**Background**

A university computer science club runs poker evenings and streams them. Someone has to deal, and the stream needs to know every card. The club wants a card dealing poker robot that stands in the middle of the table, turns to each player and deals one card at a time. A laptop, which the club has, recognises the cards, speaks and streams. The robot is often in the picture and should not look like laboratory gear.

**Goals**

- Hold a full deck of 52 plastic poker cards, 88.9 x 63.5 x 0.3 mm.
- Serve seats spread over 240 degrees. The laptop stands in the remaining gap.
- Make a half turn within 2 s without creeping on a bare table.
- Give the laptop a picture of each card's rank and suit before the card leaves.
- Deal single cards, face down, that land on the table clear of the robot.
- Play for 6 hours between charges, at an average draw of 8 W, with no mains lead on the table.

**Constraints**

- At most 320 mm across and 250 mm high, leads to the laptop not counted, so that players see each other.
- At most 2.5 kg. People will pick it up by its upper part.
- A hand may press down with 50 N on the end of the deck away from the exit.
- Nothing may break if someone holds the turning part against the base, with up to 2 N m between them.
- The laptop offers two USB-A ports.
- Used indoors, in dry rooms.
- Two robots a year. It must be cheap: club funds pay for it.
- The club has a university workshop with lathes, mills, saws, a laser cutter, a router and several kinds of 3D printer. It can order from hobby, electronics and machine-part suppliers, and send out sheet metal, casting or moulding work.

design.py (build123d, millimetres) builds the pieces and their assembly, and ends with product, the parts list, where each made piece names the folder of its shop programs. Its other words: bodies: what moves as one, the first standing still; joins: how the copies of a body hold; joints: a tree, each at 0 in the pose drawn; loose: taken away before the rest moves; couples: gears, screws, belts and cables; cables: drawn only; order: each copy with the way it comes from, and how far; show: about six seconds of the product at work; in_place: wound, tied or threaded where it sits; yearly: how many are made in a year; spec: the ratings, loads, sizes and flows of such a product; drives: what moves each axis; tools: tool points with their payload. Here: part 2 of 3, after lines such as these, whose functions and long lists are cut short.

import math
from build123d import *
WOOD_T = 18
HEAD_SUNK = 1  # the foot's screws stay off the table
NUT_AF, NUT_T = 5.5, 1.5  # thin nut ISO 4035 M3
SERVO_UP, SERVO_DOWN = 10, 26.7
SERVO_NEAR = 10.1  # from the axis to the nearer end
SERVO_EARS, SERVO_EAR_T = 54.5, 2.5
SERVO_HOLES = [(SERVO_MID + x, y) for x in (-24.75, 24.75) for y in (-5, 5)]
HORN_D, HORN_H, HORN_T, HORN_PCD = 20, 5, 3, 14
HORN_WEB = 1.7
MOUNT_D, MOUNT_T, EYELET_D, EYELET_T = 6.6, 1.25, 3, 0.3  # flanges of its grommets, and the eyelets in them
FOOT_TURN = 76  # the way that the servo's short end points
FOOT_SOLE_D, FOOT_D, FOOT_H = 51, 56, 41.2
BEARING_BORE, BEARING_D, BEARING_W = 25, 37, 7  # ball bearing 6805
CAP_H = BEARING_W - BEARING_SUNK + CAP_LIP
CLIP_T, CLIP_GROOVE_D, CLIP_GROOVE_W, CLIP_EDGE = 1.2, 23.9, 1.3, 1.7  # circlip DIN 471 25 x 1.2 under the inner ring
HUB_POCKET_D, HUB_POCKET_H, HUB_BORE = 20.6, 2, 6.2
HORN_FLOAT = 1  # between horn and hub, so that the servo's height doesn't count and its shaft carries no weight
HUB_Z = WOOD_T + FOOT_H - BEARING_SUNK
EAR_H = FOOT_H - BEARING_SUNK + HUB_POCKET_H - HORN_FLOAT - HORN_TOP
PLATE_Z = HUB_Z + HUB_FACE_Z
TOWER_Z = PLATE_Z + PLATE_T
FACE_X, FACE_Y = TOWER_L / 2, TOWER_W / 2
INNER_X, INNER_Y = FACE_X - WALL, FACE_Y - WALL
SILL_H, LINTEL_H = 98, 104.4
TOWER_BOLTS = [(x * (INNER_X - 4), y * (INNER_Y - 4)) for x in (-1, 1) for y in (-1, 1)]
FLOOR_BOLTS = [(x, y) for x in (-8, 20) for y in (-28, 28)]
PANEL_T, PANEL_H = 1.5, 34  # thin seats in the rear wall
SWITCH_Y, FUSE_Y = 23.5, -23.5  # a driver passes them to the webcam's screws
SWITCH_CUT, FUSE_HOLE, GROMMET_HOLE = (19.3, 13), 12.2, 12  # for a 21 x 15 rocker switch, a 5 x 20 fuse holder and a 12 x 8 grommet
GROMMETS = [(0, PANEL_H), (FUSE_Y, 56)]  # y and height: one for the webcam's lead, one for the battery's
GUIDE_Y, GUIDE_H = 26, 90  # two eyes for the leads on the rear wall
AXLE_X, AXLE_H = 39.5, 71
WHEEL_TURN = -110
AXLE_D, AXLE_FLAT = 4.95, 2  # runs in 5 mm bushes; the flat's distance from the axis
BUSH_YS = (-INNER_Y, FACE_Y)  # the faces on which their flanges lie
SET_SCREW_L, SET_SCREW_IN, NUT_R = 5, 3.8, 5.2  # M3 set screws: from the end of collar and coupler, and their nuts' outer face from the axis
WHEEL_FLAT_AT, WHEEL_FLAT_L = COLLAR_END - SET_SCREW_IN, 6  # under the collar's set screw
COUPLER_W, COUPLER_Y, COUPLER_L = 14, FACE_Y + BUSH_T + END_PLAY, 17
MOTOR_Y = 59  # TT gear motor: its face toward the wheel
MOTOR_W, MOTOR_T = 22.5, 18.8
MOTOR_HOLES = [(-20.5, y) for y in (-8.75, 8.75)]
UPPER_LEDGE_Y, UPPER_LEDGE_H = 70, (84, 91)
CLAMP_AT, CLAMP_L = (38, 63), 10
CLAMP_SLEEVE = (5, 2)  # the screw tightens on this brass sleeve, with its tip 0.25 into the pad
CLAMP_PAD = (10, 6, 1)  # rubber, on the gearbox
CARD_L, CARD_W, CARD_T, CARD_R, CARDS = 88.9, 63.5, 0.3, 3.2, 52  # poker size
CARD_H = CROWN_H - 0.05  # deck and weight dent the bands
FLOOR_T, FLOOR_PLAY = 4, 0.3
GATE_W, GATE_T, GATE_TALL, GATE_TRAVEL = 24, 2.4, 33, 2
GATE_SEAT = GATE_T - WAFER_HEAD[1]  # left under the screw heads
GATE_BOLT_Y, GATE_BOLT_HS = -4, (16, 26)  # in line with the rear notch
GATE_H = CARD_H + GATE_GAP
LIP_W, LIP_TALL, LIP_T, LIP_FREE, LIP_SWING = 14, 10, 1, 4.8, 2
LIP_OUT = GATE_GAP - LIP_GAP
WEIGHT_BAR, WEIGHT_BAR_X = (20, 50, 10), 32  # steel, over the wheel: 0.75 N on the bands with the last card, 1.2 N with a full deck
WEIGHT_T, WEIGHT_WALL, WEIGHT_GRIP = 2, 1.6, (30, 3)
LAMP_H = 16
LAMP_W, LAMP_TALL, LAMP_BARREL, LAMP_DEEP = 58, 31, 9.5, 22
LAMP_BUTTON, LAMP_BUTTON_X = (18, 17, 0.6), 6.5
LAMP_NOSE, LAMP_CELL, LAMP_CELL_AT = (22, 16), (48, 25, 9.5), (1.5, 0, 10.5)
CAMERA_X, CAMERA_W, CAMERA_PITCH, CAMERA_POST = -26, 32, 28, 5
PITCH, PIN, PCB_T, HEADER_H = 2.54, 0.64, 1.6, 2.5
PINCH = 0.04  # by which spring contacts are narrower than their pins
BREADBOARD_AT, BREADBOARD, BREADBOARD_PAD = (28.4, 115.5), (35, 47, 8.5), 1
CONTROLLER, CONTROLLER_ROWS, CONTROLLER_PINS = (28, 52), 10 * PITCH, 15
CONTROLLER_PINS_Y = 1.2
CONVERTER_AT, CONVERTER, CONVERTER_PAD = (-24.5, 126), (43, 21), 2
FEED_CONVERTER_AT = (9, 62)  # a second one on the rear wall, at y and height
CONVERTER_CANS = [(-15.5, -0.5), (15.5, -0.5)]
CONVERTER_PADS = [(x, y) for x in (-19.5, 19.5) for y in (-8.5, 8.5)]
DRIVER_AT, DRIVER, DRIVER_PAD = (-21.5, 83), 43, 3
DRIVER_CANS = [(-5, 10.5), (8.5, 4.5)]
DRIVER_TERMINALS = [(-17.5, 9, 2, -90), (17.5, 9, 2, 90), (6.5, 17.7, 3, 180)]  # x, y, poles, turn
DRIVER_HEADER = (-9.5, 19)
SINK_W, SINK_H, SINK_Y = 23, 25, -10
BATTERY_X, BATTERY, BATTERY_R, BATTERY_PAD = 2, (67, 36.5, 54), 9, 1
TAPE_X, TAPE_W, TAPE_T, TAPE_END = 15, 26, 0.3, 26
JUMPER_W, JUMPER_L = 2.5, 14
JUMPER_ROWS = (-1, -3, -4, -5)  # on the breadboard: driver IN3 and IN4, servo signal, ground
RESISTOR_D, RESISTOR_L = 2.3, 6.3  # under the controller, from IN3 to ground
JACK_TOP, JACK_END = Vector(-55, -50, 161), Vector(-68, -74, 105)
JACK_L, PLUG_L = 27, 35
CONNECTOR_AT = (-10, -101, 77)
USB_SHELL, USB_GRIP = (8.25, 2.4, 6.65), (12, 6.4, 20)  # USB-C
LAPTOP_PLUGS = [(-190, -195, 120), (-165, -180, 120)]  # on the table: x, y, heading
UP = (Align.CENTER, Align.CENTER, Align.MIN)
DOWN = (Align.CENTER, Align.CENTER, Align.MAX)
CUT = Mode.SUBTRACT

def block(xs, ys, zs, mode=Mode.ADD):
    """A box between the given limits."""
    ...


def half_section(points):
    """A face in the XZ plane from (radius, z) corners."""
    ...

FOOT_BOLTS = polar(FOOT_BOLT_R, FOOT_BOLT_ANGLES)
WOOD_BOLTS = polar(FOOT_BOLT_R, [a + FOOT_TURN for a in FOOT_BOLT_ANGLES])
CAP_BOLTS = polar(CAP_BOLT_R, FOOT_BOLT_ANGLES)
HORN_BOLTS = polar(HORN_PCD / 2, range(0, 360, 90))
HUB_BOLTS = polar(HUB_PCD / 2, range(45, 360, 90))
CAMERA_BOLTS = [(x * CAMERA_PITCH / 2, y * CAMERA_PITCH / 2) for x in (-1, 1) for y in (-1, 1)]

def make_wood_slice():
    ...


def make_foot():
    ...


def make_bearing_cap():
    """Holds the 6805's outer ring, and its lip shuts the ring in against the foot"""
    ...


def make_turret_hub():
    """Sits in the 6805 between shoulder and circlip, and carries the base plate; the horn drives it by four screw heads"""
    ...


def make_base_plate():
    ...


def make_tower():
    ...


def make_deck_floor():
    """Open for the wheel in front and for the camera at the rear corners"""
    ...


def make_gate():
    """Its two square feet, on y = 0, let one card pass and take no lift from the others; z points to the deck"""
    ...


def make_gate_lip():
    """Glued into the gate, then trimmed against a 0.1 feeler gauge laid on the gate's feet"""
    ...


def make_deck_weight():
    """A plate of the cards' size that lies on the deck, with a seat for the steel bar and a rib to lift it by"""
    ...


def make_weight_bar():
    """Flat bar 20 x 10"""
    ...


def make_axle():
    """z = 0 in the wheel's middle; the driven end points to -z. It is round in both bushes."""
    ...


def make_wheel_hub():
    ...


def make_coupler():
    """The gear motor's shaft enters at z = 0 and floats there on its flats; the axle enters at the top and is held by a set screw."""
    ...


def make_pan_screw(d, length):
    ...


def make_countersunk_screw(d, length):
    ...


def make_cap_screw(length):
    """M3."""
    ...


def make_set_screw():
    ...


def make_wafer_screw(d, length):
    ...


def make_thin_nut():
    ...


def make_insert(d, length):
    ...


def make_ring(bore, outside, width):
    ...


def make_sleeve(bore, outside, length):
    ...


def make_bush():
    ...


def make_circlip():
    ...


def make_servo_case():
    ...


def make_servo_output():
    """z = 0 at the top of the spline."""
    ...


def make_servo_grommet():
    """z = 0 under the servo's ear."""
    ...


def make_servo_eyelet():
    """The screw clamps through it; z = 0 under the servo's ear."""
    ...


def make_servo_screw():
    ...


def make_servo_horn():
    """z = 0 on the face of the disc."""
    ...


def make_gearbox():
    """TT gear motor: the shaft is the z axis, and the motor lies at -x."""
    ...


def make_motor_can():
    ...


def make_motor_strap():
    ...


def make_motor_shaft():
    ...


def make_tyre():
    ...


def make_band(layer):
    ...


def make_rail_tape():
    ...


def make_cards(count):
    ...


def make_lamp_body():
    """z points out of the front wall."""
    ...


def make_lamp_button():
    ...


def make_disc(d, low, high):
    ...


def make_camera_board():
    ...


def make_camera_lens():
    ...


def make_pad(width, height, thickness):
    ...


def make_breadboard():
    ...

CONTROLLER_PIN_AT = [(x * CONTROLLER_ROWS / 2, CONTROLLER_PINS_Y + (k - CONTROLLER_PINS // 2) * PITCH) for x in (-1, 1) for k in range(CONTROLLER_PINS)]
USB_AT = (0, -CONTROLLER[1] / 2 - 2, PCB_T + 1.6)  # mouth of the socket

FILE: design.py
def make_controller_board():
    with BuildPart() as board:
        with BuildSketch():
            RectangleRounded(*CONTROLLER, 2)
            with GridLocations(CONTROLLER[0] - 4.8, CONTROLLER[1] - 5, 2, 2):
                Circle(1.5, mode=CUT)
        extrude(amount=PCB_T)
        with Locations(*CONTROLLER_PIN_AT):  # header bars
            Box(PITCH - 0.1, PITCH - 0.2, HEADER_H, align=DOWN)
            Box(PIN, PIN, 10, mode=CUT)
        block((-9, 9), (0.3, CONTROLLER[1] / 2 - 0.3), (PCB_T, PCB_T + 0.8))  # radio module with its aerial
        for x, y, w, h, t in ((4, -13.5, 5, 5, 1), (-6.5, -13, 3.5, 6.5, 1.6), (6, -7, 3, 1.4, 1), (2, -7, 1.4, 3, 1), (-7.2, -22.5, 3, 4, 1.5), (7.2, -22.5, 3, 4, 1.5)):
            with Locations((x, y, PCB_T)):  # serial chip, regulator, transistors and keys
                Box(w, h, t, align=UP)
    return board.part


def make_controller_metal():
    with BuildPart() as metal:
        block((-7.9, 7.9), (0.8, 18.4), (PCB_T + 0.8, PCB_T + 3.2))  # shield
        chamfer(metal.edges().group_by(Axis.Z)[-1], 0.3)
        with BuildSketch(Plane.XZ.offset(-USB_AT[1])):  # USB-C socket
            with Locations((0, USB_AT[2])):
                RectangleRounded(8.9, 3.2, 1.2)
        extrude(amount=-7.5)
        with BuildSketch(Plane.XZ.offset(-USB_AT[1])):
            with Locations((0, USB_AT[2])):
                RectangleRounded(USB_SHELL[0] - PINCH, USB_SHELL[1] - PINCH, 1.13)
        extrude(amount=-6.7, mode=CUT)
        with Locations(*[(x, y, PCB_T) for x, y in CONTROLLER_PIN_AT]):
            Box(PIN, PIN, PCB_T + HEADER_H + 6, align=DOWN)
            Cone(0.9, 0.35, 1.8, align=UP)
        with Locations((0, 9.5, PCB_T)):
            with GridLocations(19, 1.27, 2, 14):  # the module's solder joints
                Box(1, 0.8, 0.7, align=UP)
        with Locations((3, -3, PCB_T), (0, -18.5, PCB_T)):
            with GridLocations(2, 0, 6, 1):  # resistors and capacitors
                Box(0.9, 1.7, 0.6, align=UP)
        with Locations((-1.8, -13, PCB_T)):
            with GridLocations(0, 2.3, 1, 3):
                Box(2, 1, 0.6, align=UP)
        with Locations((-7.2, -22.5, PCB_T + 1.5), (7.2, -22.5, PCB_T + 1.5)):
            Cylinder(0.9, 0.6, align=UP)
    return metal.part


def make_led(x, y):
    with BuildPart() as led:
        with Locations((x, y, PCB_T)):
            Box(1.6, 2, 0.9, align=UP)
    return led.part


def make_resistor(span):
    with BuildPart() as resistor:
        with Locations(Location((0, 0, RESISTOR_D / 2), (90, 0, 0))):
            Cylinder(RESISTOR_D / 2, RESISTOR_L)
            fillet(resistor.edges().filter_by(GeomType.CIRCLE), 0.5)
        block((-PIN / 2, PIN / 2), (-span / 2, span / 2), ((RESISTOR_D - PIN) / 2, (RESISTOR_D + PIN) / 2))
        with Locations(*[(0, side * span / 2, (RESISTOR_D + PIN) / 2) for side in (-1, 1)]):
            Box(PIN, PIN, 7, align=DOWN)
    return resistor.part


def make_cans(places):
    """Electrolytic capacitors, 8 x 10, each on its plastic base."""
    with BuildPart() as cans:
        with Locations(*[(x, y, PCB_T + 1) for x, y in places]):
            Cylinder(4, 9.8, align=UP)
        fillet(cans.edges().group_by(Axis.Z)[-1], 0.6)
        with Locations(*[(x, y, PCB_T + 2.6) for x, y in places]):
            Torus(4.2, 0.5, mode=CUT)
    return cans.part


TRIMMER_AT = (5, 7)


def make_converter_board():
    with BuildPart() as board:
        with BuildSketch():
            Rectangle(*CONVERTER)
            with Locations((-15, 8), (15, -8)):
                Circle(1.6, mode=CUT)
        extrude(amount=PCB_T)
        with Locations((*TRIMMER_AT, PCB_T)):
            Box(9.5, 4.8, 10, align=UP)
    return board.part


def make_converter_parts():
    with BuildPart() as parts:
        with BuildSketch(Plane.XY.offset(PCB_T)):  # coil
            with Locations((4.5, -3.5)):
                RectangleRounded(12, 12, 2)
        extrude(amount=7)
        with Locations((4.5, -3.5, PCB_T + 7)):
            Cylinder(5, 0.4, align=UP)
        with Locations(*[(x, y, PCB_T) for x, y in CONVERTER_CANS]):
            Box(8.3, 8.3, 1, align=UP)
        block((-11, -2), (-1.5, 7), (PCB_T, PCB_T + 4.4))  # LM2596
        block((-9, -4), (-9.5, -6.5), (PCB_T, PCB_T + 2.2))  # diode
    return parts.part


def make_converter_metal():
    with BuildPart() as metal:
        with Locations(*[(x, y, PCB_T) for x, y in CONVERTER_PADS]):
            Cone(1.7, 0.8, 1, align=UP)
        block((-11, -2), (7, 9.5), (PCB_T, PCB_T + 1.3))
        with Locations((-6.5, -3.5, PCB_T)):
            with GridLocations(1.7, 0, 5, 1):
                Box(0.8, 4, 1, align=UP)
        with Locations((TRIMMER_AT[0] - 3.4, TRIMMER_AT[1] + 1, PCB_T + 10)):
            Cylinder(1.1, 1.5, align=UP)
        with Locations((TRIMMER_AT[0] - 3.4, TRIMMER_AT[1] + 1, PCB_T + 11.5)):
            Box(3, 0.5, 1.2, mode=CUT)
    return metal.part


def driver_poles():
    """Place of each screw clamp; the wire enters from its -y."""
    return [Location((x, y, PCB_T), (0, 0, turn)) * Pos(5 * (k - (poles - 1) / 2), 0) for x, y, poles, turn in DRIVER_TERMINALS for k in range(poles)]


DRIVER_PIN_AT = [(DRIVER_HEADER[0] + (k - 2.5) * PITCH, DRIVER_HEADER[1]) for k in range(6)]  # ENB, IN4, IN3, IN2, IN1, ENA


def make_driver_board():
    with BuildPart() as board:
        with BuildSketch():
            RectangleRounded(DRIVER, DRIVER, 1)
            with Locations((-18.5, -18.5), (18.5, -18.5), (18.5, 18.5), (-19, 18.5)):
                Circle(1.5, mode=CUT)
        extrude(amount=PCB_T)
    return board.part


def make_driver_sink():
    with BuildPart() as sink:
        with BuildSketch(Plane.XY.offset(PCB_T)):
            with Locations((0, SINK_Y)):
                Rectangle(SINK_W, 2.4, align=(Align.CENTER, Align.MAX))
                with GridLocations((SINK_W - 1.2) / 5, 0, 6, 1):
                    Rectangle(1.2, DRIVER / 2 + SINK_Y, align=(Align.CENTER, Align.MAX))
                with GridLocations(SINK_W - 1.2, 0, 2, 1):
                    Rectangle(1.2, 4.5, align=(Align.CENTER, Align.MIN))
        extrude(amount=SINK_H)
    return sink.part


def make_driver_parts():
    with BuildPart() as parts:
        block((-10, 10), (SINK_Y, SINK_Y + 4.5), (PCB_T + 5, PCB_T + 15.5))  # L298N
        with Locations((0, -6.5, PCB_T)):
            with GridLocations(33, 4.4, 2, 4):  # freewheel diodes
                Box(4.4, 2.6, 2.2, align=UP)
        block((-9, -2.5), (-0.5, 5.5), (PCB_T, PCB_T + 2.3))  # 5 V regulator
        with Locations(*[(x, y, PCB_T) for x, y in DRIVER_CANS]):
            Cylinder(4.2, 1, align=UP)
        with Locations((*DRIVER_HEADER, PCB_T)):
            Box(6 * PITCH, PITCH, HEADER_H, align=UP)
        with Locations(*[(x, y, PCB_T + HEADER_H) for x, y in (DRIVER_PIN_AT[0], DRIVER_PIN_AT[-1])]):
            Box(PITCH - 0.1, PITCH, 6.5, align=UP)  # enable jumpers
    return parts.part


def make_driver_terminals():
    with BuildPart() as terminals:
        with BuildSketch(*[Plane(pole * Plane.YZ.location) for pole in driver_poles()]):
            Polygon((-3.8, 0), (3.6, 0), (3.6, 6.5), (2.4, 10), (-2.6, 10), (-3.8, 6.5), align=None)
        extrude(amount=2.5, both=True)
        with Locations(*driver_poles()):
            with Locations((0, 0, 10)):
                Hole(1.9, 2)
            with Locations((0, -3.8, 3.5)):
                Box(3, 3, 3.4, mode=CUT)
    return terminals.part


def make_driver_metal():
    with BuildPart() as metal:
        with Locations(*[pole * Pos(0, 0, 8) for pole in driver_poles()]):
            Cylinder(1.7, 1.2, align=UP)
        with Locations(*[pole * Pos(0, 0, 9.2) for pole in driver_poles()]):
            Box(3.6, 0.6, 1.2, mode=CUT)
        with Locations(*[(x, y, PCB_T + HEADER_H) for x, y in DRIVER_PIN_AT[1:-1]]):
            Box(PIN, PIN, 6, align=UP)
        block((-10, 10), (SINK_Y, SINK_Y + 1.6), (PCB_T + 15.5, PCB_T + 22.5))  # the chip's tab and screw
        with Locations(Location((0, SINK_Y + 1.6, PCB_T + 19), (-90, 0, 0))):
            Cylinder(2.6, 2, align=UP)
        with BuildSketch(*[Plane.YZ.offset((k - 3.5) * PITCH) for k in range(8)]):  # its legs
            with Locations((SINK_Y + 3, PCB_T)):
                Polygon((0, 5), (0, 3), (4, 3), (4, 0), (4.5, 0), (4.5, 3.5), (0.5, 3.5), (0.5, 5), align=None)
        extrude(amount=0.35, both=True)
    return metal.part


def make_battery():
    """Six 18650 cells lying along x, in a shrink sleeve."""
    with BuildPart() as battery:
        with BuildSketch(Plane.YZ):
            RectangleRounded(*BATTERY[1:], BATTERY_R)
        extrude(amount=BATTERY[0] / 2, both=True)
        fillet(battery.faces().filter_by(Axis.X).edges(), 4.5)
    return battery.part


def make_battery_tape():
    with BuildPart() as tape:
        with BuildSketch(Plane.YZ):
            RectangleRounded(BATTERY[1] + 2 * TAPE_T, BATTERY[2] + 2 * TAPE_T, BATTERY_R + TAPE_T)
            RectangleRounded(*BATTERY[1:], BATTERY_R, mode=CUT)
            with Locations((BATTERY[1] / 2 - BATTERY_R, TAPE_END - BATTERY[2] / 2)):
                Rectangle(BATTERY[1], BATTERY[2], align=(Align.MAX, Align.MIN), mode=Mode.INTERSECT)
        extrude(amount=TAPE_W / 2, both=True)
    return tape.part


def make_jumper_end(poles, male):
    """2.54 mm crimp housing; its face lies on z = 0 and the wires leave at the top."""
    with BuildPart() as end:
        Box(JUMPER_W + (poles - 1) * PITCH, JUMPER_W, JUMPER_L, align=UP)
        with GridLocations(PITCH, 0, poles, 1):
            if male:
                Box(PIN, PIN, 6, align=DOWN)
            else:
                Box(PIN - PINCH, PIN - PINCH, 6.5, align=UP, mode=CUT)
        with Locations((0, -JUMPER_W / 2, 7.5)):
            with GridLocations(PITCH, 0, poles, 1):
                Box(1.4, 0.8, 2.4, mode=CUT)  # latch windows
    return end.part


def make_usb_shell(width, thickness, length):
    with BuildPart() as shell:
        with BuildSketch():
            RectangleRounded(width, thickness, 1.15 if width < 10 else 0.4)
        extrude(amount=length)
    return shell.part


def make_usb_grip(width, thickness, length):
    with BuildPart() as grip:
        with BuildSketch():
            RectangleRounded(width, thickness, 0.45 * thickness)
        extrude(amount=-length)
        fillet(grip.edges().group_by(Axis.Z)[0], 1)
        with Locations((0, 0, -length)):
            Cone(2.3, 2.7, 3, align=DOWN)
    return grip.part


def make_barrel_socket():
    """Its two screw terminals are at z = 0, its mouth at the top."""
    with BuildPart() as socket:
        with BuildSketch():
            RectangleRounded(11, 11, 1.5)
        with BuildSketch(Plane.XY.offset(JACK_L / 2)):
            RectangleRounded(13, 12, 3)
        loft()
        Cylinder(5.4, JACK_L, align=UP)
        with Locations((0, 0, JACK_L)):
            Hole((5.5 - PINCH) / 2, 9.5)  # for a 5.5 x 2.1 plug
        with GridLocations(5, 0, 2, 1):
            Box(3, 3, 3, mode=CUT)
    return socket.part


def make_barrel_plug():
    grip = 0.7 * PLUG_L
    with BuildPart() as plug:
        revolve(half_section([(0, -9.5), (2.75, -9.5), (2.75, 0), (5.3, 0), (5.6, grip / 2), (5, grip), (3.9, grip + 0.5), (3, PLUG_L), (0, PLUG_L)]), Axis.Z)
        for z, r in ((grip - 9, 5.7), (grip - 7.5, 5.6), (grip - 6, 5.5), (grip + 3, 3.9), (grip + 5.5, 3.7), (grip + 8, 3.5)):
            with Locations((0, 0, z)):
                Torus(r, 0.6, mode=CUT)
    return plug.part


def make_switch_housing():
    with BuildPart() as housing:
        with BuildSketch():
            RectangleRounded(21, 15, 1)
        extrude(amount=2)
        Box(18.9, 12.7, 12.5, align=DOWN)
        with BuildSketch(Plane.XZ):  # snap wedges
            Polygon((9.4, -0.8), (9.4, -8), (10.15, -2.9), align=None)
            mirror(about=Plane.YZ)
        extrude(amount=2.8, both=True)
        block((-8.4, 8.4), (-5.6, 5.6), (-2, 2), CUT)
        with Locations((0, 0, -12.5), (7, 0, -12.5)):
            Box(0.8, 4.8, 7.5, align=DOWN)
    return housing.part


def make_switch_rocker():
    with BuildPart() as rocker:
        with BuildSketch(Plane.XZ):
            Polygon((-8.2, -2), (8.2, -2), (8.2, 2.3), (0, 2.3), (-7.4, 5), align=None)
        extrude(amount=5.5, both=True)
    return rocker.part


def make_fuse_holder():
    with BuildPart() as holder:
        revolve(half_section([(0, -22), (4.5, -22), (4.5, -12), (6, -11), (6, 0), (7.5, 0), (7.5, 2), (5.5, 2), (5.5, 6), (0, 6)]), Axis.Z)
        with BuildSketch(Plane.XZ):  # snap wedges
            Polygon((5.5, -PANEL_T), (5.5, -9), (6.7, -PANEL_T), align=None)
            mirror(about=Plane.YZ)
        extrude(amount=1.5, both=True)
        with Locations((0, 0, 6)):
            Box(8, 1.2, 2.4, mode=CUT)
        with Locations((-3, 0, -22), (3, 0, -22)):
            Box(0.6, 2.8, 5, align=DOWN)
    return holder.part


def make_cable_tie():
    with BuildPart() as tie:
        with BuildSketch():
            Circle(2.7)
            with Locations((4.4, 0)):
                Rectangle(4.5, 4.5)
            Circle(1.7, mode=CUT)
        extrude(amount=2.5)
    return tie.part


def make_grommet():
    r = GROMMET_HOLE / 2
    with BuildPart() as grommet:
        revolve(half_section([(4, -PANEL_T - 2), (8, -PANEL_T - 2), (8, -PANEL_T), (r, -PANEL_T), (r, 0), (8, 0), (8, 2), (4, 2)]), Axis.Z)
        fillet(grommet.edges().group_by(Axis.Z)[0] + grommet.edges().group_by(Axis.Z)[-1], 0.7)
    return grommet.part


# ================================================================ places

FLIP = Rot(180, 0, 0)
FOOT = Pos(0, 0, WOOD_T) * Rot(0, 0, FOOT_TURN)
SERVO = FOOT * Pos(0, 0, EAR_H)
HUB = Pos(0, 0, HUB_Z)
HORN = HUB * Pos(0, 0, HUB_POCKET_H - HORN_FLOAT)
PLATE = Pos(0, 0, PLATE_Z)
TOWER = Pos(0, 0, TOWER_Z)
AXLE = TOWER * Pos(AXLE_X, 0, AXLE_H) * Rot(90, 0, 0)
WHEEL = AXLE * Rot(0, 0, WHEEL_TURN)
SET_SCREWS = [WHEEL * Pos(0, 0, -at) * Rot(-90, 0, 0) * Rot(0, 0, 90) for at in (WHEEL_FLAT_AT, COUPLER_Y + SET_SCREW_IN)]
MOTOR = AXLE * Pos(0, 0, -MOTOR_Y - MOTOR_T)
GATE = TOWER * Plane((INNER_X + GATE_T, 0, GATE_H), x_dir=(0, -1, 0), z_dir=(-1, 0, 0)).location
WEIGHT = TOWER * Pos(0, 0, CARD_H + CARDS * CARD_T)
LAMP = TOWER * Pos(FACE_X, 0, LAMP_H) * Plane.YZ.location
CAMERA = TOWER * Pos(CAMERA_X, 0, CAMERA_POST)


def on_left(at, out=0):
    return TOWER * Pos(at[0], -FACE_Y - out, at[1]) * Rot(90, 0, 0)


def on_rear(y, height=PANEL_H):
    return TOWER * Pos(-FACE_X, y, height) * Rot(0, -90, 0)


BREADBOARD_FACE = on_left(BREADBOARD_AT, BREADBOARD_PAD + BREADBOARD[2])
CONTROLLER_ON = BREADBOARD_FACE * Pos(PITCH / 2, PITCH - CONTROLLER_PINS_Y, HEADER_H)
CONVERTER_SEATS = [on_left(CONVERTER_AT), on_rear(*FEED_CONVERTER_AT) * Rot(0, 0, -90)]
CONVERTERS = [seat * Pos(0, 0, CONVERTER_PAD) for seat in CONVERTER_SEATS]
DRIVER_ON = on_left(DRIVER_AT, DRIVER_PAD)
BATTERY_ON = TOWER * Pos(BATTERY_X, -FACE_Y - BATTERY_PAD - BATTERY[1] / 2, BATTERY[2] / 2)
USB = CONTROLLER_ON * Pos(USB_AT) * Rot(-90, 0, 0)
JUMPER_PLUGS = [BREADBOARD_FACE * Pos(-5.5 * PITCH, row * PITCH) for row in JUMPER_ROWS]
PULL_DOWN = BREADBOARD_FACE * Pos(-2.5 * PITCH, (JUMPER_ROWS[0] + JUMPER_ROWS[3]) / 2 * PITCH)
JUMPER_SOCKETS = [DRIVER_ON * Pos(x, y, PCB_T + HEADER_H) for x, y in (DRIVER_PIN_AT[2], DRIVER_PIN_AT[1])]
JACK = Plane(JACK_TOP, x_dir=(JACK_END - JACK_TOP).cross(Vector(0, 0, 1)), z_dir=JACK_END - JACK_TOP).location
CONNECTOR = Pos(CONNECTOR_AT) * Rot(0, 0, 20)
LAPTOP = [Pos(x, y, 4) * Rot(0, 0, heading) * Plane.YZ.location for x, y, heading in LAPTOP_PLUGS]


if __name__ == "__main__":
    m3_insert, m3_short_insert, m4_insert, gate_insert = make_insert(3, 6), make_insert(3, 4), make_insert(4, 8), make_insert(2.5, 3)
    m3_8, m3_14, m3_16, m4_25 = make_countersunk_screw(3, 8), make_countersunk_screw(3, 14), make_countersunk_screw(3, 16), make_countersunk_screw(4, 25)
    drive_screw, pan_m3_25, gate_screw = make_cap_screw(4), make_pan_screw(3, 25), make_wafer_screw(2.5, 4)
    servo_grommet, servo_eyelet, servo_screw, camera_screw = make_servo_grommet(), make_servo_eyelet(), make_servo_screw(), make_pan_screw(2.2, 6.5)
    bush, set_screw, thin_nut, grommet, cable_tie = make_bush(), make_set_screw(), make_thin_nut(), make_grommet(), make_cable_tie()
    converter_pad, converter_board, converter_parts = make_pad(25, 19, CONVERTER_PAD), make_converter_board(), make_converter_parts()
    converter_cans, converter_metal = make_cans(CONVERTER_CANS), make_converter_metal()
    jumper_plug, jumper_socket = make_jumper_end(1, True), make_jumper_end(1, False)
    laptop_shell, laptop_grip = make_usb_shell(12, 4.5, 12), make_usb_grip(16, 8, 22)
    assembly = Compound(children=[
        make_wood_slice(),  # Wood slice-1
        FOOT * make_foot(),  # Foot-1
        *[FOOT * Pos(x, y) * FLIP * m4_insert for x, y in FOOT_BOLTS],  # Foot insert
        *[Pos(x, y, HEAD_SUNK) * FLIP * m4_25 for x, y in WOOD_BOLTS],  # Foot screw
        SERVO * make_servo_case(),  # Servo case-1
        HORN * Pos(0, 0, -HORN_WEB) * make_servo_output(),  # Servo output-1
        *[SERVO * Pos(x, y) * servo_grommet for x, y in SERVO_HOLES],  # Servo grommet
        *[SERVO * Pos(x, y) * servo_eyelet for x, y in SERVO_HOLES],  # Servo eyelet
        *[SERVO * Pos(x, y, SERVO_EAR_T + MOUNT_T) * servo_screw for x, y in SERVO_HOLES],  # Servo screw
        FOOT * Pos(0, 0, FOOT_H) * make_bearing_cap(),  # Bearing cap-1
        *[FOOT * Pos(x, y, FOOT_H) * m3_insert for x, y in CAP_BOLTS],  # Insert
        *[FOOT * Pos(x, y, FOOT_H + CAP_H) * m3_16 for x, y in CAP_BOLTS],  # Long countersunk screw
        HUB * make_ring(29, BEARING_D, BEARING_W),  # Bearing outer ring-1
        HUB * make_ring(BEARING_BORE, 28.8, BEARING_W),  # Bearing inner ring-1
        HUB * make_turret_hub(),  # Turret hub-1
        HUB * Pos(0, 0, -CLIP_GROOVE_W) * make_circlip(),  # Circlip-1
        HORN * make_servo_horn(),  # Servo horn-1
        HORN * make_pan_screw(3, 6),  # Horn screw-1
        *[HORN * Pos(x, y) * drive_screw for x, y in HORN_BOLTS],  # Drive screw
        PLATE * make_base_plate(),  # Base plate-1
        *[TOWER * Pos(x, y) * m3_14 for x, y in HUB_BOLTS],  # Hub screw
        TOWER * make_tower(),  # Tower-1
        *[TOWER * Pos(x, y) * FLIP * m3_insert for x, y in TOWER_BOLTS],  # Insert
        *[PLATE * Pos(x, y) * FLIP * m3_16 for x, y in TOWER_BOLTS],  # Long countersunk screw
        TOWER * Pos(0, 0, SILL_H) * make_deck_floor(),  # Deck floor-1
        TOWER * Pos(0, 0, SILL_H) * make_rail_tape(),  # Rail tape-1
        *[TOWER * Pos(x, y, SILL_H) * m3_short_insert for x, y in FLOOR_BOLTS],  # Short insert
        *[TOWER * Pos(x, y, SILL_H + FLOOR_T) * m3_8 for x, y in FLOOR_BOLTS],  # Countersunk screw
        GATE * make_gate(),  # Gate-1
        GATE * Pos(0, -LIP_OUT, GATE_T - LIP_T) * make_gate_lip(),  # Gate lip-1
        *[GATE * Pos(-GATE_BOLT_Y, z) * gate_insert for z in GATE_BOLT_HS],  # Gate insert
        *[GATE * Pos(-GATE_BOLT_Y, z, GATE_SEAT) * gate_screw for z in GATE_BOLT_HS],  # Gate screw
        *[AXLE * FLIP * Pos(0, 0, y) * bush for y in BUSH_YS],  # Bush
        WHEEL * make_axle(),  # Axle-1
        WHEEL * make_wheel_hub(),  # Wheel hub-1
        WHEEL * make_tyre(),  # Tyre-1
        WHEEL * make_band(0),  # Inner band-1
        WHEEL * make_band(1),  # Middle band-1
        WHEEL * make_band(2),  # Outer band-1
        WHEEL * Pos(0, 0, -COUPLER_Y - COUPLER_L) * make_coupler(),  # Coupler-1
        *[place * Pos(0, 0, NUT_R - NUT_T) * thin_nut for place in SET_SCREWS],  # Thin nut
        *[place * Pos(0, 0, AXLE_FLAT + SET_SCREW_L) * set_screw for place in SET_SCREWS],  # Set screw
        MOTOR * make_gearbox(),  # Gear motor gearbox-1
        MOTOR * make_motor_can(),  # Gear motor can-1
        MOTOR * make_motor_strap(),  # Gear motor strap-1
        MOTOR * Rot(0, 0, WHEEL_TURN) * make_motor_shaft(),  # Gear motor shaft-1
        *[MOTOR * Pos(x, y, MOTOR_T) * FLIP * m3_insert for x, y in MOTOR_HOLES],  # Insert
        *[MOTOR * Pos(x, y) * FLIP * pan_m3_25 for x, y in MOTOR_HOLES],  # Motor screw
        TOWER * Pos(*CLAMP_AT, UPPER_LEDGE_H[1]) * m3_insert,  # Insert-11
        TOWER * Pos(*CLAMP_AT, AXLE_H + MOTOR_W / 2) * make_pad(*CLAMP_PAD),  # Clamp pad-1
        TOWER * Pos(*CLAMP_AT, UPPER_LEDGE_H[1]) * make_sleeve(3.2, *CLAMP_SLEEVE),  # Clamp sleeve-1
        TOWER * Pos(*CLAMP_AT, UPPER_LEDGE_H[1] + CLAMP_SLEEVE[1]) * make_pan_screw(3, CLAMP_L),  # Clamp screw-1
        LAMP * make_lamp_body(),  # Lamp body-1
        LAMP * Pos(LAMP_BUTTON_X, 0) * make_lamp_button(),  # Lamp button-1
        LAMP * Pos(LAMP_BUTTON_X, 0) * make_disc(6, LAMP_DEEP - LAMP_BUTTON[2], LAMP_DEEP + 0.2),  # Lamp indicator-1
        LAMP * make_disc(14, -4.5, -3),  # Lamp LED-1
        LAMP * Pos(LAMP_CELL_AT) * make_pad(*LAMP_CELL),  # Lamp cell-1
        CAMERA * make_camera_board(),  # Webcam board-1
        CAMERA * make_camera_lens(),  # Webcam lens-1
        *[CAMERA * Pos(x, y, PCB_T) * camera_screw for x, y in CAMERA_BOLTS],  # Webcam screw
        on_left(BREADBOARD_AT) * make_pad(BREADBOARD[0] - 1, BREADBOARD[1] - 1, BREADBOARD_PAD),  # Breadboard pad-1
        on_left(BREADBOARD_AT, BREADBOARD_PAD) * make_breadboard(),  # Breadboard-1
        PULL_DOWN * make_resistor((JUMPER_ROWS[0] - JUMPER_ROWS[3]) * PITCH),  # Pull-down resistor-1
        CONTROLLER_ON * make_controller_board(),  # Controller board-1
        CONTROLLER_ON * make_controller_metal(),  # Controller shield and pins-1
        CONTROLLER_ON * make_led(-5, -3),  # Controller LED-1
        USB * make_usb_shell(*USB_SHELL),  # USB-C shell-1
        USB * make_usb_grip(*USB_GRIP),  # USB-C grip-1
        *[place * converter_pad for place in CONVERTER_SEATS],  # Converter pad
        *[place * converter_board for place in CONVERTERS],  # Converter board
        *[place * converter_parts for place in CONVERTERS],  # Converter coil and chip
        *[place * converter_cans for place in CONVERTERS],  # Converter capacitors
        *[place * converter_metal for place in CONVERTERS],  # Converter solder pads
        on_left(DRIVER_AT) * make_pad(32, 38, DRIVER_PAD),  # Driver pad-1
        DRIVER_ON * make_driver_board(),  # Driver board-1
        DRIVER_ON * make_driver_sink(),  # Driver heat sink-1
        DRIVER_ON * make_driver_parts(),  # Driver chips-1
        DRIVER_ON * make_cans(DRIVER_CANS),  # Driver capacitors-1
        DRIVER_ON * make_driver_terminals(),  # Driver terminals-1
        DRIVER_ON * make_driver_metal(),  # Driver pins-1
        DRIVER_ON * make_led(2, 11),  # Driver LED-1
        on_left((BATTERY_X, BATTERY[2] / 2)) * make_pad(56, 34, BATTERY_PAD),  # Battery pad-1
        BATTERY_ON * make_battery(),  # Battery-1
        BATTERY_ON * Pos(TAPE_X, 0) * make_battery_tape(),  # Battery tape-1
        *[place * jumper_plug for place in JUMPER_PLUGS],  # Jumper plug
        *[place * jumper_socket for place in JUMPER_SOCKETS],  # Jumper socket
        CONNECTOR * make_jumper_end(3, True),  # Servo extension plug-1
        CONNECTOR * FLIP * make_jumper_end(3, False),  # Servo lead socket-1
        JACK * make_barrel_socket(),  # Barrel socket-1
        JACK * Pos(0, 0, JACK_L) * make_barrel_plug(),  # Barrel plug-1
        on_rear(SWITCH_Y) * make_switch_housing(),  # Switch housing-1
        on_rear(SWITCH_Y) * make_switch_rocker(),  # Switch rocker-1
        on_rear(FUSE_Y) * make_fuse_holder(),  # Fuse holder-1
        *[on_rear(*at) * grommet for at in GROMMETS],  # Grommet
        *[on_rear(*at) * Pos(0, 0, -PANEL_T - 4.6) * cable_tie for at in GROMMETS],  # Cable tie
        *[place * laptop_shell for place in LAPTOP],  # USB-A shell
        *[place * laptop_grip for place in LAPTOP],  # USB-A grip
        TOWER * Pos(0, 0, CARD_H) * make_cards(1),  # Card-1
        TOWER * Pos(0, 0, CARD_H + CARD_T) * make_cards(CARDS - 1),  # Deck-1
        WEIGHT * make_deck_weight(),  # Deck weight-1
        WEIGHT * Pos(WEIGHT_BAR_X, 0, WEIGHT_T) * make_weight_bar(),  # Weight bar-1
    ])


# ================================================================ product

def copies(name, first, last):
    return [f"{name}-{k}" for k in range(first, last + 1)]


def made(folder, material, finish):
    return {"folder": folder, "material": material, "finish": finish}


def bought(name, material, finish, grams, **more):
    return {"bought": name, "material": material, "finish": finish, "grams": grams, **more}


def tapped(d, pitch, x, y, top, bottom):
    return {"male": False, "d": d, "pitch": pitch, "from": [x, y, top], "to": [x, y, bottom]}


def put(names, way=(0, 0, 1), travel=30):
    return {"put": [names] if isinstance(names, str) else names, "from": list(way), "travel": travel}


def spot(place, x=0, y=0, z=0):
    """A point of a placed piece, in the product's frame."""
    return tuple((place * Pos(x, y, z)).position)


def cable(d, colour, *points):
    """Points lie on the turret, unless they begin with the name of another body."""
    bodies = [p[0] if isinstance(p[0], str) else "turret" for p in points]
    at = [Vector(*p[-3:]) for p in points]
    runs = [(b - a).normalized() for a, b in zip(at, at[1:])]
    ways = [runs[0], *[(a + b).normalized() for a, b in zip(runs, runs[1:])], runs[-1]]
    return {"d": d, "finish": f"{colour} plastic", "through": [[body, [round(v, 2) for v in p], [round(v, 3) for v in way]] for body, p, way in zip(bodies, at, ways)]}


def out_of(place, x, y, z, reach):
    """The end of a lead and a second point, straight out along the piece's z."""
    return spot(place, x, y, z), spot(place, x, y, z + reach)


def clamp(pole, reach=5):
    """The end of a lead in one of the driver's screw clamps, and a point in front of it."""
    place = DRIVER_ON * driver_poles()[pole]
    return spot(place, 0, -2.5, 3.5), spot(place, 0, -2.5 - reach, 3.5)


def solder(converter, pad):
    """The end of a lead that is soldered flat onto one of a converter's pads."""
    return spot(CONVERTERS[converter], *CONVERTER_PADS[pad], PCB_T + 1)


def through(grommet, aside):
    """Points of a lead that passes a grommet and its tie, from outside to inside."""
    return [spot(on_rear(*GROMMETS[grommet]), 0, aside, z) for z in (2.5, -6.5)]


def eye(side, rise):
    """Points of a lead that passes an eye on the rear wall, toward +y."""
    return [(-FACE_X - 2.6, side * GUIDE_Y + y, GUIDE_Z + rise) for y in (-3.5, 3.5)]

def ground(*points):
    return [("ground", *p) for p in points]


def servo_lead(colour, k):
    """One of the servo's three wires, 300 long, from the inline connector in a slack loop round the foot; the full sweep takes 270."""
    rise = 1.3 * k
    return cable(1.3, colour, *out_of(CONNECTOR * FLIP, k * PITCH, 0, JUMPER_L, 6), (-13 + rise, -97, 45 - rise), (-19, -78, 45 - rise),
                 *ground((-32, -54, 42 - rise), (-54, -18, 31 - rise), (-62, 26, 23 - rise), (-42, 62, 21 - rise), (-10, 70, 21 - rise), spot(SERVO, 52, -rise + 4, 4 - SERVO_DOWN),
                         spot(SERVO, FOOT_D / 2 + 4, -rise, 4 - SERVO_DOWN), spot(SERVO, SERVO_NEAR - 1, -rise, 4 - SERVO_DOWN)))


def battery_lead(k):
    """One core of the twin lead from the battery to the barrel plug."""
    run = [(-24, -58, 130), (-17, -66, 135), (-11, -71, 136), (1, -81, 136), (6, -90, 127), (-3, -96, 112), (-38, -96, 87), (-61, -90, 83), (-69, -81, 92)]
    run += out_of(JACK, 0, 0, JACK_L + PLUG_L, 5)[::-1]
    return cable(2.2, "black", *[(x + 0.8 * k, y + 0.8 * k, z) for x, y, z in run])


OUT3, OUT4, DRIVER_12V, DRIVER_GND = 0, 1, 4, 5  # the last clamp, beside ENA, is the module's own 5 V and stays empty
FOR_SERVO, FOR_FEED = 0, 1  # the converters
IN_MINUS, IN_PLUS, OUT_MINUS, OUT_PLUS = range(4)
GUIDE_Z, CARD_Z = TOWER_Z + GUIDE_H, TOWER_Z + CARD_H

SERVO_NAME = "hobby servo standard 60 g, digital, 270 deg, 2 N m, 6.8 V 2.6 A"
MOTOR_NAME = "yellow TT gear motor 48:1, double shaft, 6 V 1 A, 200 rpm"
CONTROLLER_NAME = "ESP32 DevKit controller module, 30 pins, USB-C, 5 V 1 W"
CONVERTER_NAME = "LM2596 step-down converter module, 3 A, adjustable"
DRIVER_NAME = "L298N motor driver module, 2 A a channel, with heat sink"
LAMP_NAME = "rechargeable LED clip lamp 0.5 W, with built-in protected lithium battery 3.7 V 1100 mAh and switch"
CAMERA_NAME = "USB board webcam 32 x 32, M12 lens, 5 V 0.7 W"
SWITCH_NAME = "rectangular rocker switch 21 x 15, cut-out 19.2 x 13, 1-pole, 6 A"
USB_C_NAME = "USB-C plug, moulded on its cable, 3 A"
USB_A_NAME = "USB-A plug, moulded on its cable, 2 A"
GREY, BLACK = "#77787c plastic", "black plastic"

LAMP_PARTS = ["Lamp body-1", "Lamp button-1", "Lamp indicator-1", "Lamp LED-1", "Lamp cell-1"]
MOTOR_PARTS = ["Gear motor gearbox-1", "Gear motor can-1", "Gear motor strap-1"]
CONTROLLER_PARTS = ["Controller board-1", "Controller shield and pins-1", "Controller LED-1"]
CONVERTER_PARTS = [[f"Converter {part}-{k}" for part in ("board", "coil and chip", "capacitors", "solder pads")] for k in (1, 2)]
DRIVER_PARTS = ["Driver board-1", "Driver heat sink-1", "Driver chips-1", "Driver capacitors-1", "Driver terminals-1", "Driver pins-1", "Driver LED-1"]
PADS = ["Breadboard pad-1", "Converter pad-1", "Driver pad-1", "Battery pad-1", "Converter pad-2"]
BANDS_ON = ["Inner band-1", "Middle band-1", "Outer band-1"]
DOWNWARD, LEFT, RIGHT, FRONT, REAR = (0, 0, -1), (0, -1, 0), (0, 1, 0), (1, 0, 0), (-1, 0, 0)
RADIAL = (-math.sin(math.radians(WHEEL_TURN)), 0, math.cos(math.radians(WHEEL_TURN)))  # the way that the set screws point

product = {
    "name": "Card dealing poker robot",
    "yearly": 2,
    "pieces": {
        "Wood slice": made("wood_slice", "ash", "ash"),
        "Foot": made("foot", "PETG", BLACK),
        "Bearing cap": made("bearing_cap", "acetal (POM)", BLACK),
        "Turret hub": made("turret_hub", "aluminium 6061-T6", "aluminium"),
        "Base plate": made("base_plate", "PETG", GREY),
        "Tower": made("tower", "PETG", GREY),
        "Deck floor": made("deck_floor", "PLA", BLACK),
        "Gate": made("gate", "PLA", BLACK),
        "Gate lip": made("gate_lip", "rubber NR", "black rubber"),
        "Deck weight": made("deck_weight", "PLA", GREY),
        "Weight bar": made("weight_bar", "mild steel S235", "zinc steel"),
        "Axle": made("axle", "free-cutting steel 11SMnPb30", "blackened steel"),
        "Wheel hub": made("wheel_hub", "PETG", "#7d7c7a plastic"),
        "Coupler": made("coupler", "PETG", "#2a2a2c plastic"),
        "Foot insert": {"bought": "INSERT M4x8"},
        "Insert": {"bought": "INSERT M3x6"},
        "Short insert": {"bought": "INSERT M3x4"},
        "Gate insert": {"bought": "INSERT M2.5x3"},
        "Foot screw": {"bought": "ISO10642 M4x25"},
        "Long countersunk screw": {"bought": "ISO10642 M3x16"},
        "Hub screw": {"bought": "ISO10642 M3x14"},
        "Countersunk screw": {"bought": "ISO10642 M3x8"},
        # Horn, drive, set, clamp and motor screws turn or shake, and are bought with a nylon locking patch
        "Horn screw": {"bought": "ISO7045 M3x6"},
        "Drive screw": {"bought": "ISO4762 M3x4"},
        "Set screw": {"bought": "ISO4026 M3x5"},
        "Clamp screw": {"bought": "ISO7045 M3x10"},
        "Motor screw": {"bought": "ISO7045 M3x25"},
        "Thin nut": {"bought": "ISO4035 M3"},
        "Gate screw": bought("wafer-head screw M2.5 x 4, head 7 x 0.8, cross recess", "steel", "nickel", 0.35,
                             threads=[{"male": True, "d": 2.5, "pitch": 0.45, "from": [0, 0, 0], "to": [0, 0, -4]}]),
        "Webcam screw": {"bought": "TAPPING 2.2x6.5"},
        "Circlip": bought("shaft circlip DIN 471 25 x 1.2, groove 23.9 x 1.3", "spring steel", "blackened spring steel", 1.8),
        "Bearing outer ring": {"bought": "BEARING 6805"},
        "Bearing inner ring": {"bought": "BEARING 6805"},
        "Bush": bought("flanged plain bush 5 x 7 x 5, flange 11, plastic", "filled pa6 with solid lubricant", "dark grey plastic", 0.22),
        "Servo case": bought(SERVO_NAME, "pa6, glass-filled", BLACK, 54.8),
        "Servo output": bought(SERVO_NAME, "brass", "brass", 5.2, threads=[tapped(3, 0.5, 0, 0, 0, -5.5)]),
        "Servo grommet": bought("servo mounting grommet for a 4.4 mm hole", "rubber", "black rubber", 0.1),
        "Servo eyelet": bought("servo mounting eyelet 3 x 5", "brass", "brass", 0.15),
        "Servo screw": bought("washer-head tapping screw 2.2 x 13 for servos", "steel", "zinc steel", 0.6,
                              threads=[{"male": True, "d": 2.2, "pitch": -1, "from": [0, 0, 0], "to": [0, 0, -13]}]),
        "Clamp sleeve": bought("round spacer M3 x 2, bore 3.2, outside 5, brass", "brass", "brass", 0.2),
        "Clamp pad": bought("self-adhesive rubber strip 6 x 1, 10 long", "rubber", "black rubber", 0.07),
        "Rail tape": bought("self-adhesive PTFE glass-cloth tape 13 x 0.15, 28 long", "glass cloth, coated", "#b08a55 plastic", 0.1, flexible=True),
        "Servo horn": bought("round aluminium servo horn 20 x 3, 25 teeth, 4 x M3 on PCD 14", "aluminium 6061-T6", "aluminium", 2.5,
                             threads=[tapped(3, 0.5, x, y, 0, -HORN_T) for x, y in HORN_BOLTS]),
        "Gear motor gearbox": bought(MOTOR_NAME, "abs", "#f2cf12 plastic", 11),
        "Gear motor can": bought(MOTOR_NAME, "zinc steel", "zinc steel", 17),
        "Gear motor strap": bought(MOTOR_NAME, "pc", "clear", 0.4, flexible=True),
        "Gear motor shaft": bought(MOTOR_NAME, "nylon", "white plastic", 1.6),
        "Tyre": bought("model tyre 61 x 20 for a 38 mm rim", "rubber", "black rubber", 22),
        "Inner band": bought("rubber band 55 x 18", "rubber", "#f05cc0 rubber", 2),
        "Middle band": bought("rubber band 55 x 13", "rubber", "#f05cc0 rubber", 1.5),
        "Outer band": bought("rubber band 55 x 9", "rubber", "#f05cc0 rubber", 1),
        "Lamp body": bought(LAMP_NAME, "aluminium", "#1c1c1f paint", 30),
        "Lamp button": bought(LAMP_NAME, "pc", "#2e2024 plastic", 0.2),
        "Lamp indicator": bought(LAMP_NAME, "pc", "#8f2a26 plastic", 0.05),
        "Lamp LED": bought(LAMP_NAME, "pc", "clear", 0.3),
        "Lamp cell": bought(LAMP_NAME, "lithium pouch", "aluminium", 21),
        "Webcam board": bought(CAMERA_NAME, "FR4", "green plastic", 5),
        "Webcam lens": bought(CAMERA_NAME, "pc", BLACK, 6),
        "Breadboard": bought("solderless breadboard, 170 points, 47 x 35", "abs", "white plastic", 13),
        "Pull-down resistor": bought("leaded resistor 10k, 0.25 W", "ceramic with copper leads", "#d8c39a plastic", 0.2),
        "Controller board": bought(CONTROLLER_NAME, "FR4", "#1d1b1c plastic", 6),
        "Controller shield and pins": bought(CONTROLLER_NAME, "brass, tinned", "tin", 3.5),
        "Controller LED": bought(CONTROLLER_NAME, "pc", "#ff2a1a plastic", 0.01),
        "Converter board": bought(CONVERTER_NAME, "FR4", "#1160cf plastic", 4),
        "Converter coil and chip": bought(CONVERTER_NAME, "ferrite and epoxy", "#28282a plastic", 5),
        "Converter capacitors": bought(CONVERTER_NAME, "aluminium", "aluminium", 1.6),
        "Converter solder pads": bought(CONVERTER_NAME, "copper, tinned", "tin", 0.5),
        "Driver board": bought(DRIVER_NAME, "FR4", "#b3261c plastic", 6),
        "Driver heat sink": bought(DRIVER_NAME, "aluminium", "black paint", 9),
        "Driver chips": bought(DRIVER_NAME, "epoxy", "#28282a plastic", 4),
        "Driver capacitors": bought(DRIVER_NAME, "aluminium", "aluminium", 1.6),
        "Driver terminals": bought(DRIVER_NAME, "pa66", "#1568d8 plastic", 3),
        "Driver pins": bought(DRIVER_NAME, "brass, tinned", "tin", 3),
        "Driver LED": bought(DRIVER_NAME, "pc", "#ff2a1a plastic", 0.01),
        "Battery": bought("lithium-ion battery pack 3S2P 18650, 11.1 V 6 Ah, with protection board (cuts off at 6 A) and thermistor", "cells in a pvc sleeve", "#0b5fe0 plastic", 290),
        "Battery tape": bought("cloth adhesive tape, 26 wide", "fabric", "#1b1b1d plastic", 0.5, flexible=True),
        "Breadboard pad": bought("double-sided foam tape 34 x 46 x 1", "foam", "white plastic", 0.4),
        "Converter pad": bought("double-sided foam tape 25 x 19 x 2", "foam", "dark grey plastic", 0.3),
        "Driver pad": bought("double-sided foam tape 32 x 38 x 3", "foam", "dark grey plastic", 0.9),
        "Battery pad": bought("double-sided foam tape 56 x 34 x 1", "foam", BLACK, 0.5),
        "Jumper plug": bought("jumper wire plug, 2.54 mm, 1 pin", "pa66", BLACK, 0.2),
        "Jumper socket": bought("jumper wire socket, 2.54 mm, 1 pin", "pa66", BLACK, 0.2),
        "Servo extension plug": bought("servo cable plug, 2.54 mm, 3 pins", "pa66", BLACK, 0.6),
        "Servo lead socket": bought("servo cable socket, 2.54 mm, 3 pins", "pa66", BLACK, 0.6),
        "Barrel socket": bought("DC barrel socket 5.5 x 2.1 with screw terminals, 5 A", "pvc", BLACK, 5),
        "Barrel plug": bought("DC barrel plug 5.5 x 2.1, moulded on its cable, 5 A", "pvc", BLACK, 5),
        "USB-C shell": bought(USB_C_NAME, "stainless steel 304", "nickel", 0.3),
        "USB-C grip": bought(USB_C_NAME, "pvc", BLACK, 3),
        "USB-A shell": bought(USB_A_NAME, "steel", "nickel", 1.5),
        "USB-A grip": bought(USB_A_NAME, "pvc", BLACK, 5),
        "Switch housing": bought(SWITCH_NAME, "pa66", BLACK, 2.8),
        "Switch rocker": bought(SWITCH_NAME, "pa66", BLACK, 0.9),
        "Fuse holder": bought("snap-in panel fuse holder with 5 x 20 fuse, 4 A", "pa66", BLACK, 5),
        "Grommet": bought("rubber grommet for a 12 mm hole, 12 x 8, 1.5 mm panel", "rubber", "black rubber", 0.9),
        "Cable tie": bought("nylon cable tie 2.5 x 100, as strain relief", "pa66", BLACK, 0.1, flexible=True),
        "Card": bought("plastic playing card, poker size", "pvc", "white plastic", 1.8),
        "Deck": bought("51 plastic playing cards, poker size", "pvc", "white plastic", 93, prop=True),
    },
    "bodies": {
        "ground": ["Wood slice-1"],
        "turret": ["Servo output-1", "Servo horn-1", "Horn screw-1", *copies("Drive screw", 1, 4), "Bearing inner ring-1", "Circlip-1", "Turret hub-1", *copies("Hub screw", 1, 4),
                   "Base plate-1", "Tower-1", "Deck floor-1", "Rail tape-1", "Gate-1", "Gate lip-1", "Clamp pad-1", "Clamp sleeve-1", "Clamp screw-1",
                   *copies("Insert", 5, 11), *copies("Short insert", 1, 4), *copies("Countersunk screw", 1, 4),
                   *copies("Long countersunk screw", 5, 8), *copies("Gate insert", 1, 2), *copies("Gate screw", 1, 2), *copies("Bush", 1, 2),
                   *MOTOR_PARTS, *copies("Motor screw", 1, 2), *LAMP_PARTS, "Webcam board-1", "Webcam lens-1", *copies("Webcam screw", 1, 4),
                   *PADS, "Breadboard-1", "Pull-down resistor-1", *CONTROLLER_PARTS, *CONVERTER_PARTS[FOR_SERVO], *CONVERTER_PARTS[FOR_FEED], *DRIVER_PARTS,
                   "Battery-1", "Battery tape-1", "USB-C shell-1", "USB-C grip-1",
                   *copies("Jumper plug", 1, 4), *copies("Jumper socket", 1, 2), "Servo extension plug-1", "Servo lead socket-1", "Barrel socket-1", "Barrel plug-1",
                   "Switch housing-1", "Switch rocker-1", "Fuse holder-1", *copies("Grommet", 1, 2), *copies("Cable tie", 1, 2)],
        "wheel": ["Gear motor shaft-1", "Coupler-1", "Axle-1", "Wheel hub-1", "Tyre-1", *BANDS_ON, *copies("Thin nut", 1, 2), *copies("Set screw", 1, 2)],
        "card": ["Card-1"],
        "deck": ["Deck-1"],
        "weight": ["Deck weight-1", "Weight bar-1"],
    },
    "joins": [
        # The inserts are melted in with a hot tip
        *[[insert, "Foot-1", "press"] for insert in copies("Foot insert", 1, 4) + copies("Insert", 1, 4)],
        *[[insert, "Tower-1", "press"] for insert in copies("Insert", 5, 11) + copies("Short insert", 1, 4) + copies("Gate insert", 1, 2) + copies("Bush", 1, 2)],
        ["Bearing outer ring-1", "Bearing cap-1", "press"], ["Turret hub-1", "Bearing inner ring-1", "press"], ["Circlip-1", "Turret hub-1", "snap"],
        *[[grommet, "Servo case-1", "snap"] for grommet in copies("Servo grommet", 1, 4)],
        # Tyre and bands are stretched on, the tyre over a bead
        ["Tyre-1", "Wheel hub-1", "press"], *[[band, under, "press"] for band, under in zip(BANDS_ON, ["Tyre-1", *BANDS_ON])],
        ["Gate lip-1", "Gate-1", "glue"], ["Rail tape-1", "Deck floor-1", "glue"], ["Weight bar-1", "Deck weight-1", "glue"], ["Clamp pad-1", "Gear motor gearbox-1", "glue"],
        *[[name, "Tower-1", "snap"] for name in ("Switch housing-1", "Fuse holder-1", *copies("Grommet", 1, 2))],
        *[[name, "Tower-1", "glue"] for name in (*PADS, "Lamp body-1")],
        *[[pad, name, "glue"] for pad, name in zip(PADS, ("Breadboard-1", "Converter board-1", "Driver board-1", "Battery-1", "Converter board-2"))],
        ["Battery tape-1", "Battery-1", "glue"],
        # Lens and lamp button come fixed to their bought units
        ["Webcam lens-1", "Webcam board-1", "glue"], *[[name, "Lamp body-1", "glue"] for name in ("Lamp button-1", "Lamp indicator-1")],
        ["Controller LED-1", "Controller board-1", "solder"], ["Driver LED-1", "Driver board-1", "solder"],
        # Pins and plugs are held by their spring contacts and pull out by hand
        *[[name, "Breadboard-1", "press"] for name in ("Controller shield and pins-1", "Pull-down resistor-1", *copies("Jumper plug", 1, 4))],
        *[[name, "Driver pins-1", "press"] for name in copies("Jumper socket", 1, 2)],
        ["USB-C shell-1", "Controller shield and pins-1", "press"], ["Barrel plug-1", "Barrel socket-1", "press"],
        ["Servo extension plug-1", "Servo lead socket-1", "press"],
    ],
    "joints": [
        {"name": "turret", "type": "hinge", "on": "ground", "moves": "turret", "at": [0, 0, HUB_Z + BEARING_W / 2], "axis": [0, 0, 1], "range": [-135, 135]},
        {"name": "feed", "type": "hinge", "on": "turret", "moves": "wheel", "at": [AXLE_X, 0, TOWER_Z + AXLE_H], "axis": [0, 1, 0]},
        # The wheel drives the card for the first 88 mm, and it flies on at that speed
        {"name": "card", "type": "slide", "on": "turret", "moves": "card", "at": [0, 0, CARD_Z], "axis": [1, 0, 0], "range": [0, 100], "loose": True},
        {"name": "deck", "type": "slide", "on": "turret", "moves": "deck", "at": [0, 0, CARD_Z], "axis": [0, 0, 1], "range": [0, 45], "loose": True},
        {"name": "weight", "type": "slide", "on": "deck", "moves": "weight", "at": list(spot(WEIGHT)), "axis": [0, 0, 1], "range": [0, 30], "loose": True},
    ],
    "couples": [{"follows": "card", "drive": "feed", "between": ["Card-1", "Outer band-1"], "friction": True}],
    "drives": [
        {"joint": "turret", "by": ["Servo case-1", "Servo output-1"], "rated": 0.67, "peak": 2, "speed": 375},
        {"joint": "feed", "by": ["Gear motor gearbox-1", "Gear motor shaft-1"], "rated": 0.02, "peak": 0.08, "speed": 1200},
    ],
    "tools": [{"on": "Deck floor-1", "at": [0, 0, CARD_Z], "payload_kg": 0.095}],
    # Rails and leads:
    # 11.1 V, 4 A at most: battery (its protection board guards the lead up to the fuse), barrel plug and socket, fuse, rocker switch (it cuts both drives), then IN+ of both converters.
    # 6.8 V, 3 A: the left wall's converter, through the inline connector, to the servo (2.6 A at stall); the servo's own potentiometer is its encoder.
    # 8 V, 3 A: the rear wall's converter, to the driver's 12 V and GND clamps.
    # 6 V at most, 2 A: driver OUT3 and OUT4 (the bridge drops 2 V), round the rear wall, to the gear motor (1 A at stall).
    # 5 V, 0.5 A each: the laptop's USB ports, to the controller (thick cable) and the webcam (thin cable).
    # 3.7 V, 0.14 A: the lamp's own cell, which lasts 8.1 hours when new.
    # Signals: controller GPIO 27 and 12 to the driver's IN3 and IN4, GPIO 13 to the servo, GND to the driver's GND clamp.
    # In reset the resistor holds GPIO 27 low and the chip holds GPIO 12 low, so the wheel stands.
    # A deal is timed: 200 degrees forward, then 100 back, which returns the next card to the rear wall.
    "cables": [
        # the pack's plus wire, looped over its top, and its lead to the barrel plug
        cable(1.8, "red", (-12, -52, 130), (-5, -52, 136), (8, -50, 140), (18, -48, 141), (24, -48, 137), (25, -50, 130)), battery_lead(-1), battery_lead(1),
        # the barrel socket hangs from the left eye; from there to fuse, switch and converters, out of the webcam's view, and the return
        cable(1.6, "red", *out_of(JACK, 2.5, 0, 1, -6), (-55.5, -39, 168), *eye(-1, -2.5), (-59, -16.5, 158), (-64, -19, 147), (-63, -22.5, 136), *through(1, 0.85),
              (-36, -22.6, 131), (-20, -23, 127), (-13.5, -23.5, 119.5), *out_of(on_rear(FUSE_Y), 3, 0, -27, -6)[::-1]),
        cable(1.6, "red", *out_of(on_rear(FUSE_Y), -3, 0, -27, -4), (-15, -17, 106), (-14, 0, 106), (-16, 17, 108), *out_of(on_rear(SWITCH_Y), 0, 0, -20, -10)[::-1]),
        cable(1.6, "red", *out_of(on_rear(SWITCH_Y), 7, 0, -20, -9.5), (-16, 16, 120), (-14, 0, 124), (-17, -17, 131), (-26, -25, 134.5), (-37, -24.6, 133), *through(1, -0.85)[::-1],
              (-65, -24, 133), (-72, -14, 138), (-73, 8, 146), (-69, 24, 148), (-62, 28.5, 147), solder(FOR_FEED, IN_PLUS)),
        cable(1.6, "red", solder(FOR_FEED, IN_PLUS), (-60, 26, 153), (-59, 14, 162), (-57, -8, 178), (-56, -28, 192), (-55, -39, 201), (-50, -45, 207), solder(FOR_SERVO, IN_PLUS)),
        cable(1.6, "black", *out_of(JACK, -2.5, 0, 1, -8), (-54.5, -38, 170), *eye(-1, -0.7), (-56, -10, 162), (-56, 14, 156), (-57, 31, 152), (-58, 36, 142), (-58.5, 33, 133), solder(FOR_FEED, IN_MINUS)),
        # the rear converter to the driver's clamps, and ground on to the other converter
        cable(1.6, "red", solder(FOR_FEED, OUT_PLUS), (-61, -12, 152), (-63, -22, 168), (-59, -35, 186), (-51, -45, 193), (-41, -46, 190), (-27, -48, 191), (-15, -48, 192), *clamp(DRIVER_12V, 7)[::-1]),
        cable(1.6, "black", solder(FOR_FEED, OUT_MINUS), (-62, -13, 133), (-67, -16, 148), (-65, -29, 170), (-56, -43, 181), (-41, -49.5, 185), (-20, -49, 190), *clamp(DRIVER_GND, 7)[::-1]),
        cable(1.6, "red", *clamp(DRIVER_GND, 4), (-20, -47, 188), (-35, -48, 189), solder(FOR_SERVO, IN_MINUS)),
        # converter and controller to the inline connector
        cable(1.6, "red", solder(FOR_SERVO, OUT_PLUS), (-1, -46.5, 207), (5, -46, 199), (5, -46, 172), (13, -48, 155), (20, -59, 144), (28, -65, 141), (35, -72, 140), (33, -84, 137), (21, -95, 127),
              (3, -102, 112), *out_of(CONNECTOR, 0, 0, JUMPER_L, 7)[::-1]),
        cable(1.4, "black", solder(FOR_SERVO, OUT_MINUS), (-2, -48, 187), (7, -59, 176), (13, -59, 165), (17, -59, 154), (22, -65, 144), (25, -76, 138), (19, -88, 131), (8, -98, 116),
              *out_of(CONNECTOR, PITCH, 0, JUMPER_L, 7)[::-1]),
        cable(1.4, "#8a63b8", *out_of(JUMPER_PLUGS[2], 0, 0, JUMPER_L, 4), (11, -76, 178), (10, -82, 172), (13, -79, 162), (20, -70, 151), (28, -69, 143), (33, -78, 137), (26, -90, 128), (5, -99, 111),
              *out_of(CONNECTOR, -PITCH, 0, JUMPER_L, 7)[::-1]),
        servo_lead("white", -1), servo_lead("red", 0), servo_lead("black", 1),
        # controller to driver
        cable(1.4, "#c9a48c", *out_of(JUMPER_PLUGS[0], 0, 0, JUMPER_L, 6), (12, -84, 181), (0, -90, 174), (-20, -88, 171), (-31, -78, 174), *out_of(JUMPER_SOCKETS[0], 0, 0, JUMPER_L, 6)[::-1]),
        cable(1.4, "#b9709f", *out_of(JUMPER_PLUGS[1], 0, 0, JUMPER_L, 6), (3, -81, 175), (-14, -83, 163), (-29, -78, 166), *out_of(JUMPER_SOCKETS[1], 0, 0, JUMPER_L, 6)[::-1]),
        cable(1.4, "black", *out_of(JUMPER_PLUGS[3], 0, 0, JUMPER_L, 8), (8, -76, 181), (-3, -64, 187), (-13, -52, 190), *clamp(DRIVER_GND, 6)[::-1]),
        # driver to gear motor
        cable(1.3, "red", *clamp(OUT3), (-53, -42, GUIDE_Z + 5), *eye(-1, 2.6), *eye(1, 1), (-55, 41, GUIDE_Z), (-46, 46, GUIDE_Z - 3), (-17, 45, 151),
              *out_of(MOTOR, -48, 0, MOTOR_T - 0.2, 7)[::-1]),
        cable(1.3, "black", *clamp(OUT4), (-53, -42, GUIDE_Z + 1), *eye(-1, 1.1), *eye(1, -1), (-55, 41, GUIDE_Z - 3), (-47, 50, GUIDE_Z - 7), (-28, 72, 150), (-16, 90, 147),
              *out_of(MOTOR, -48, 0, 0.2, -8)[::-1]),
        # inside the lamp, from its cell to its LED
        *[cable(1, colour, spot(LAMP, 2, y, LAMP_CELL_AT[2]), spot(LAMP, 1, y, 5), spot(LAMP, 0, y, -3)) for colour, y in (("red", -2), ("black", 2))],
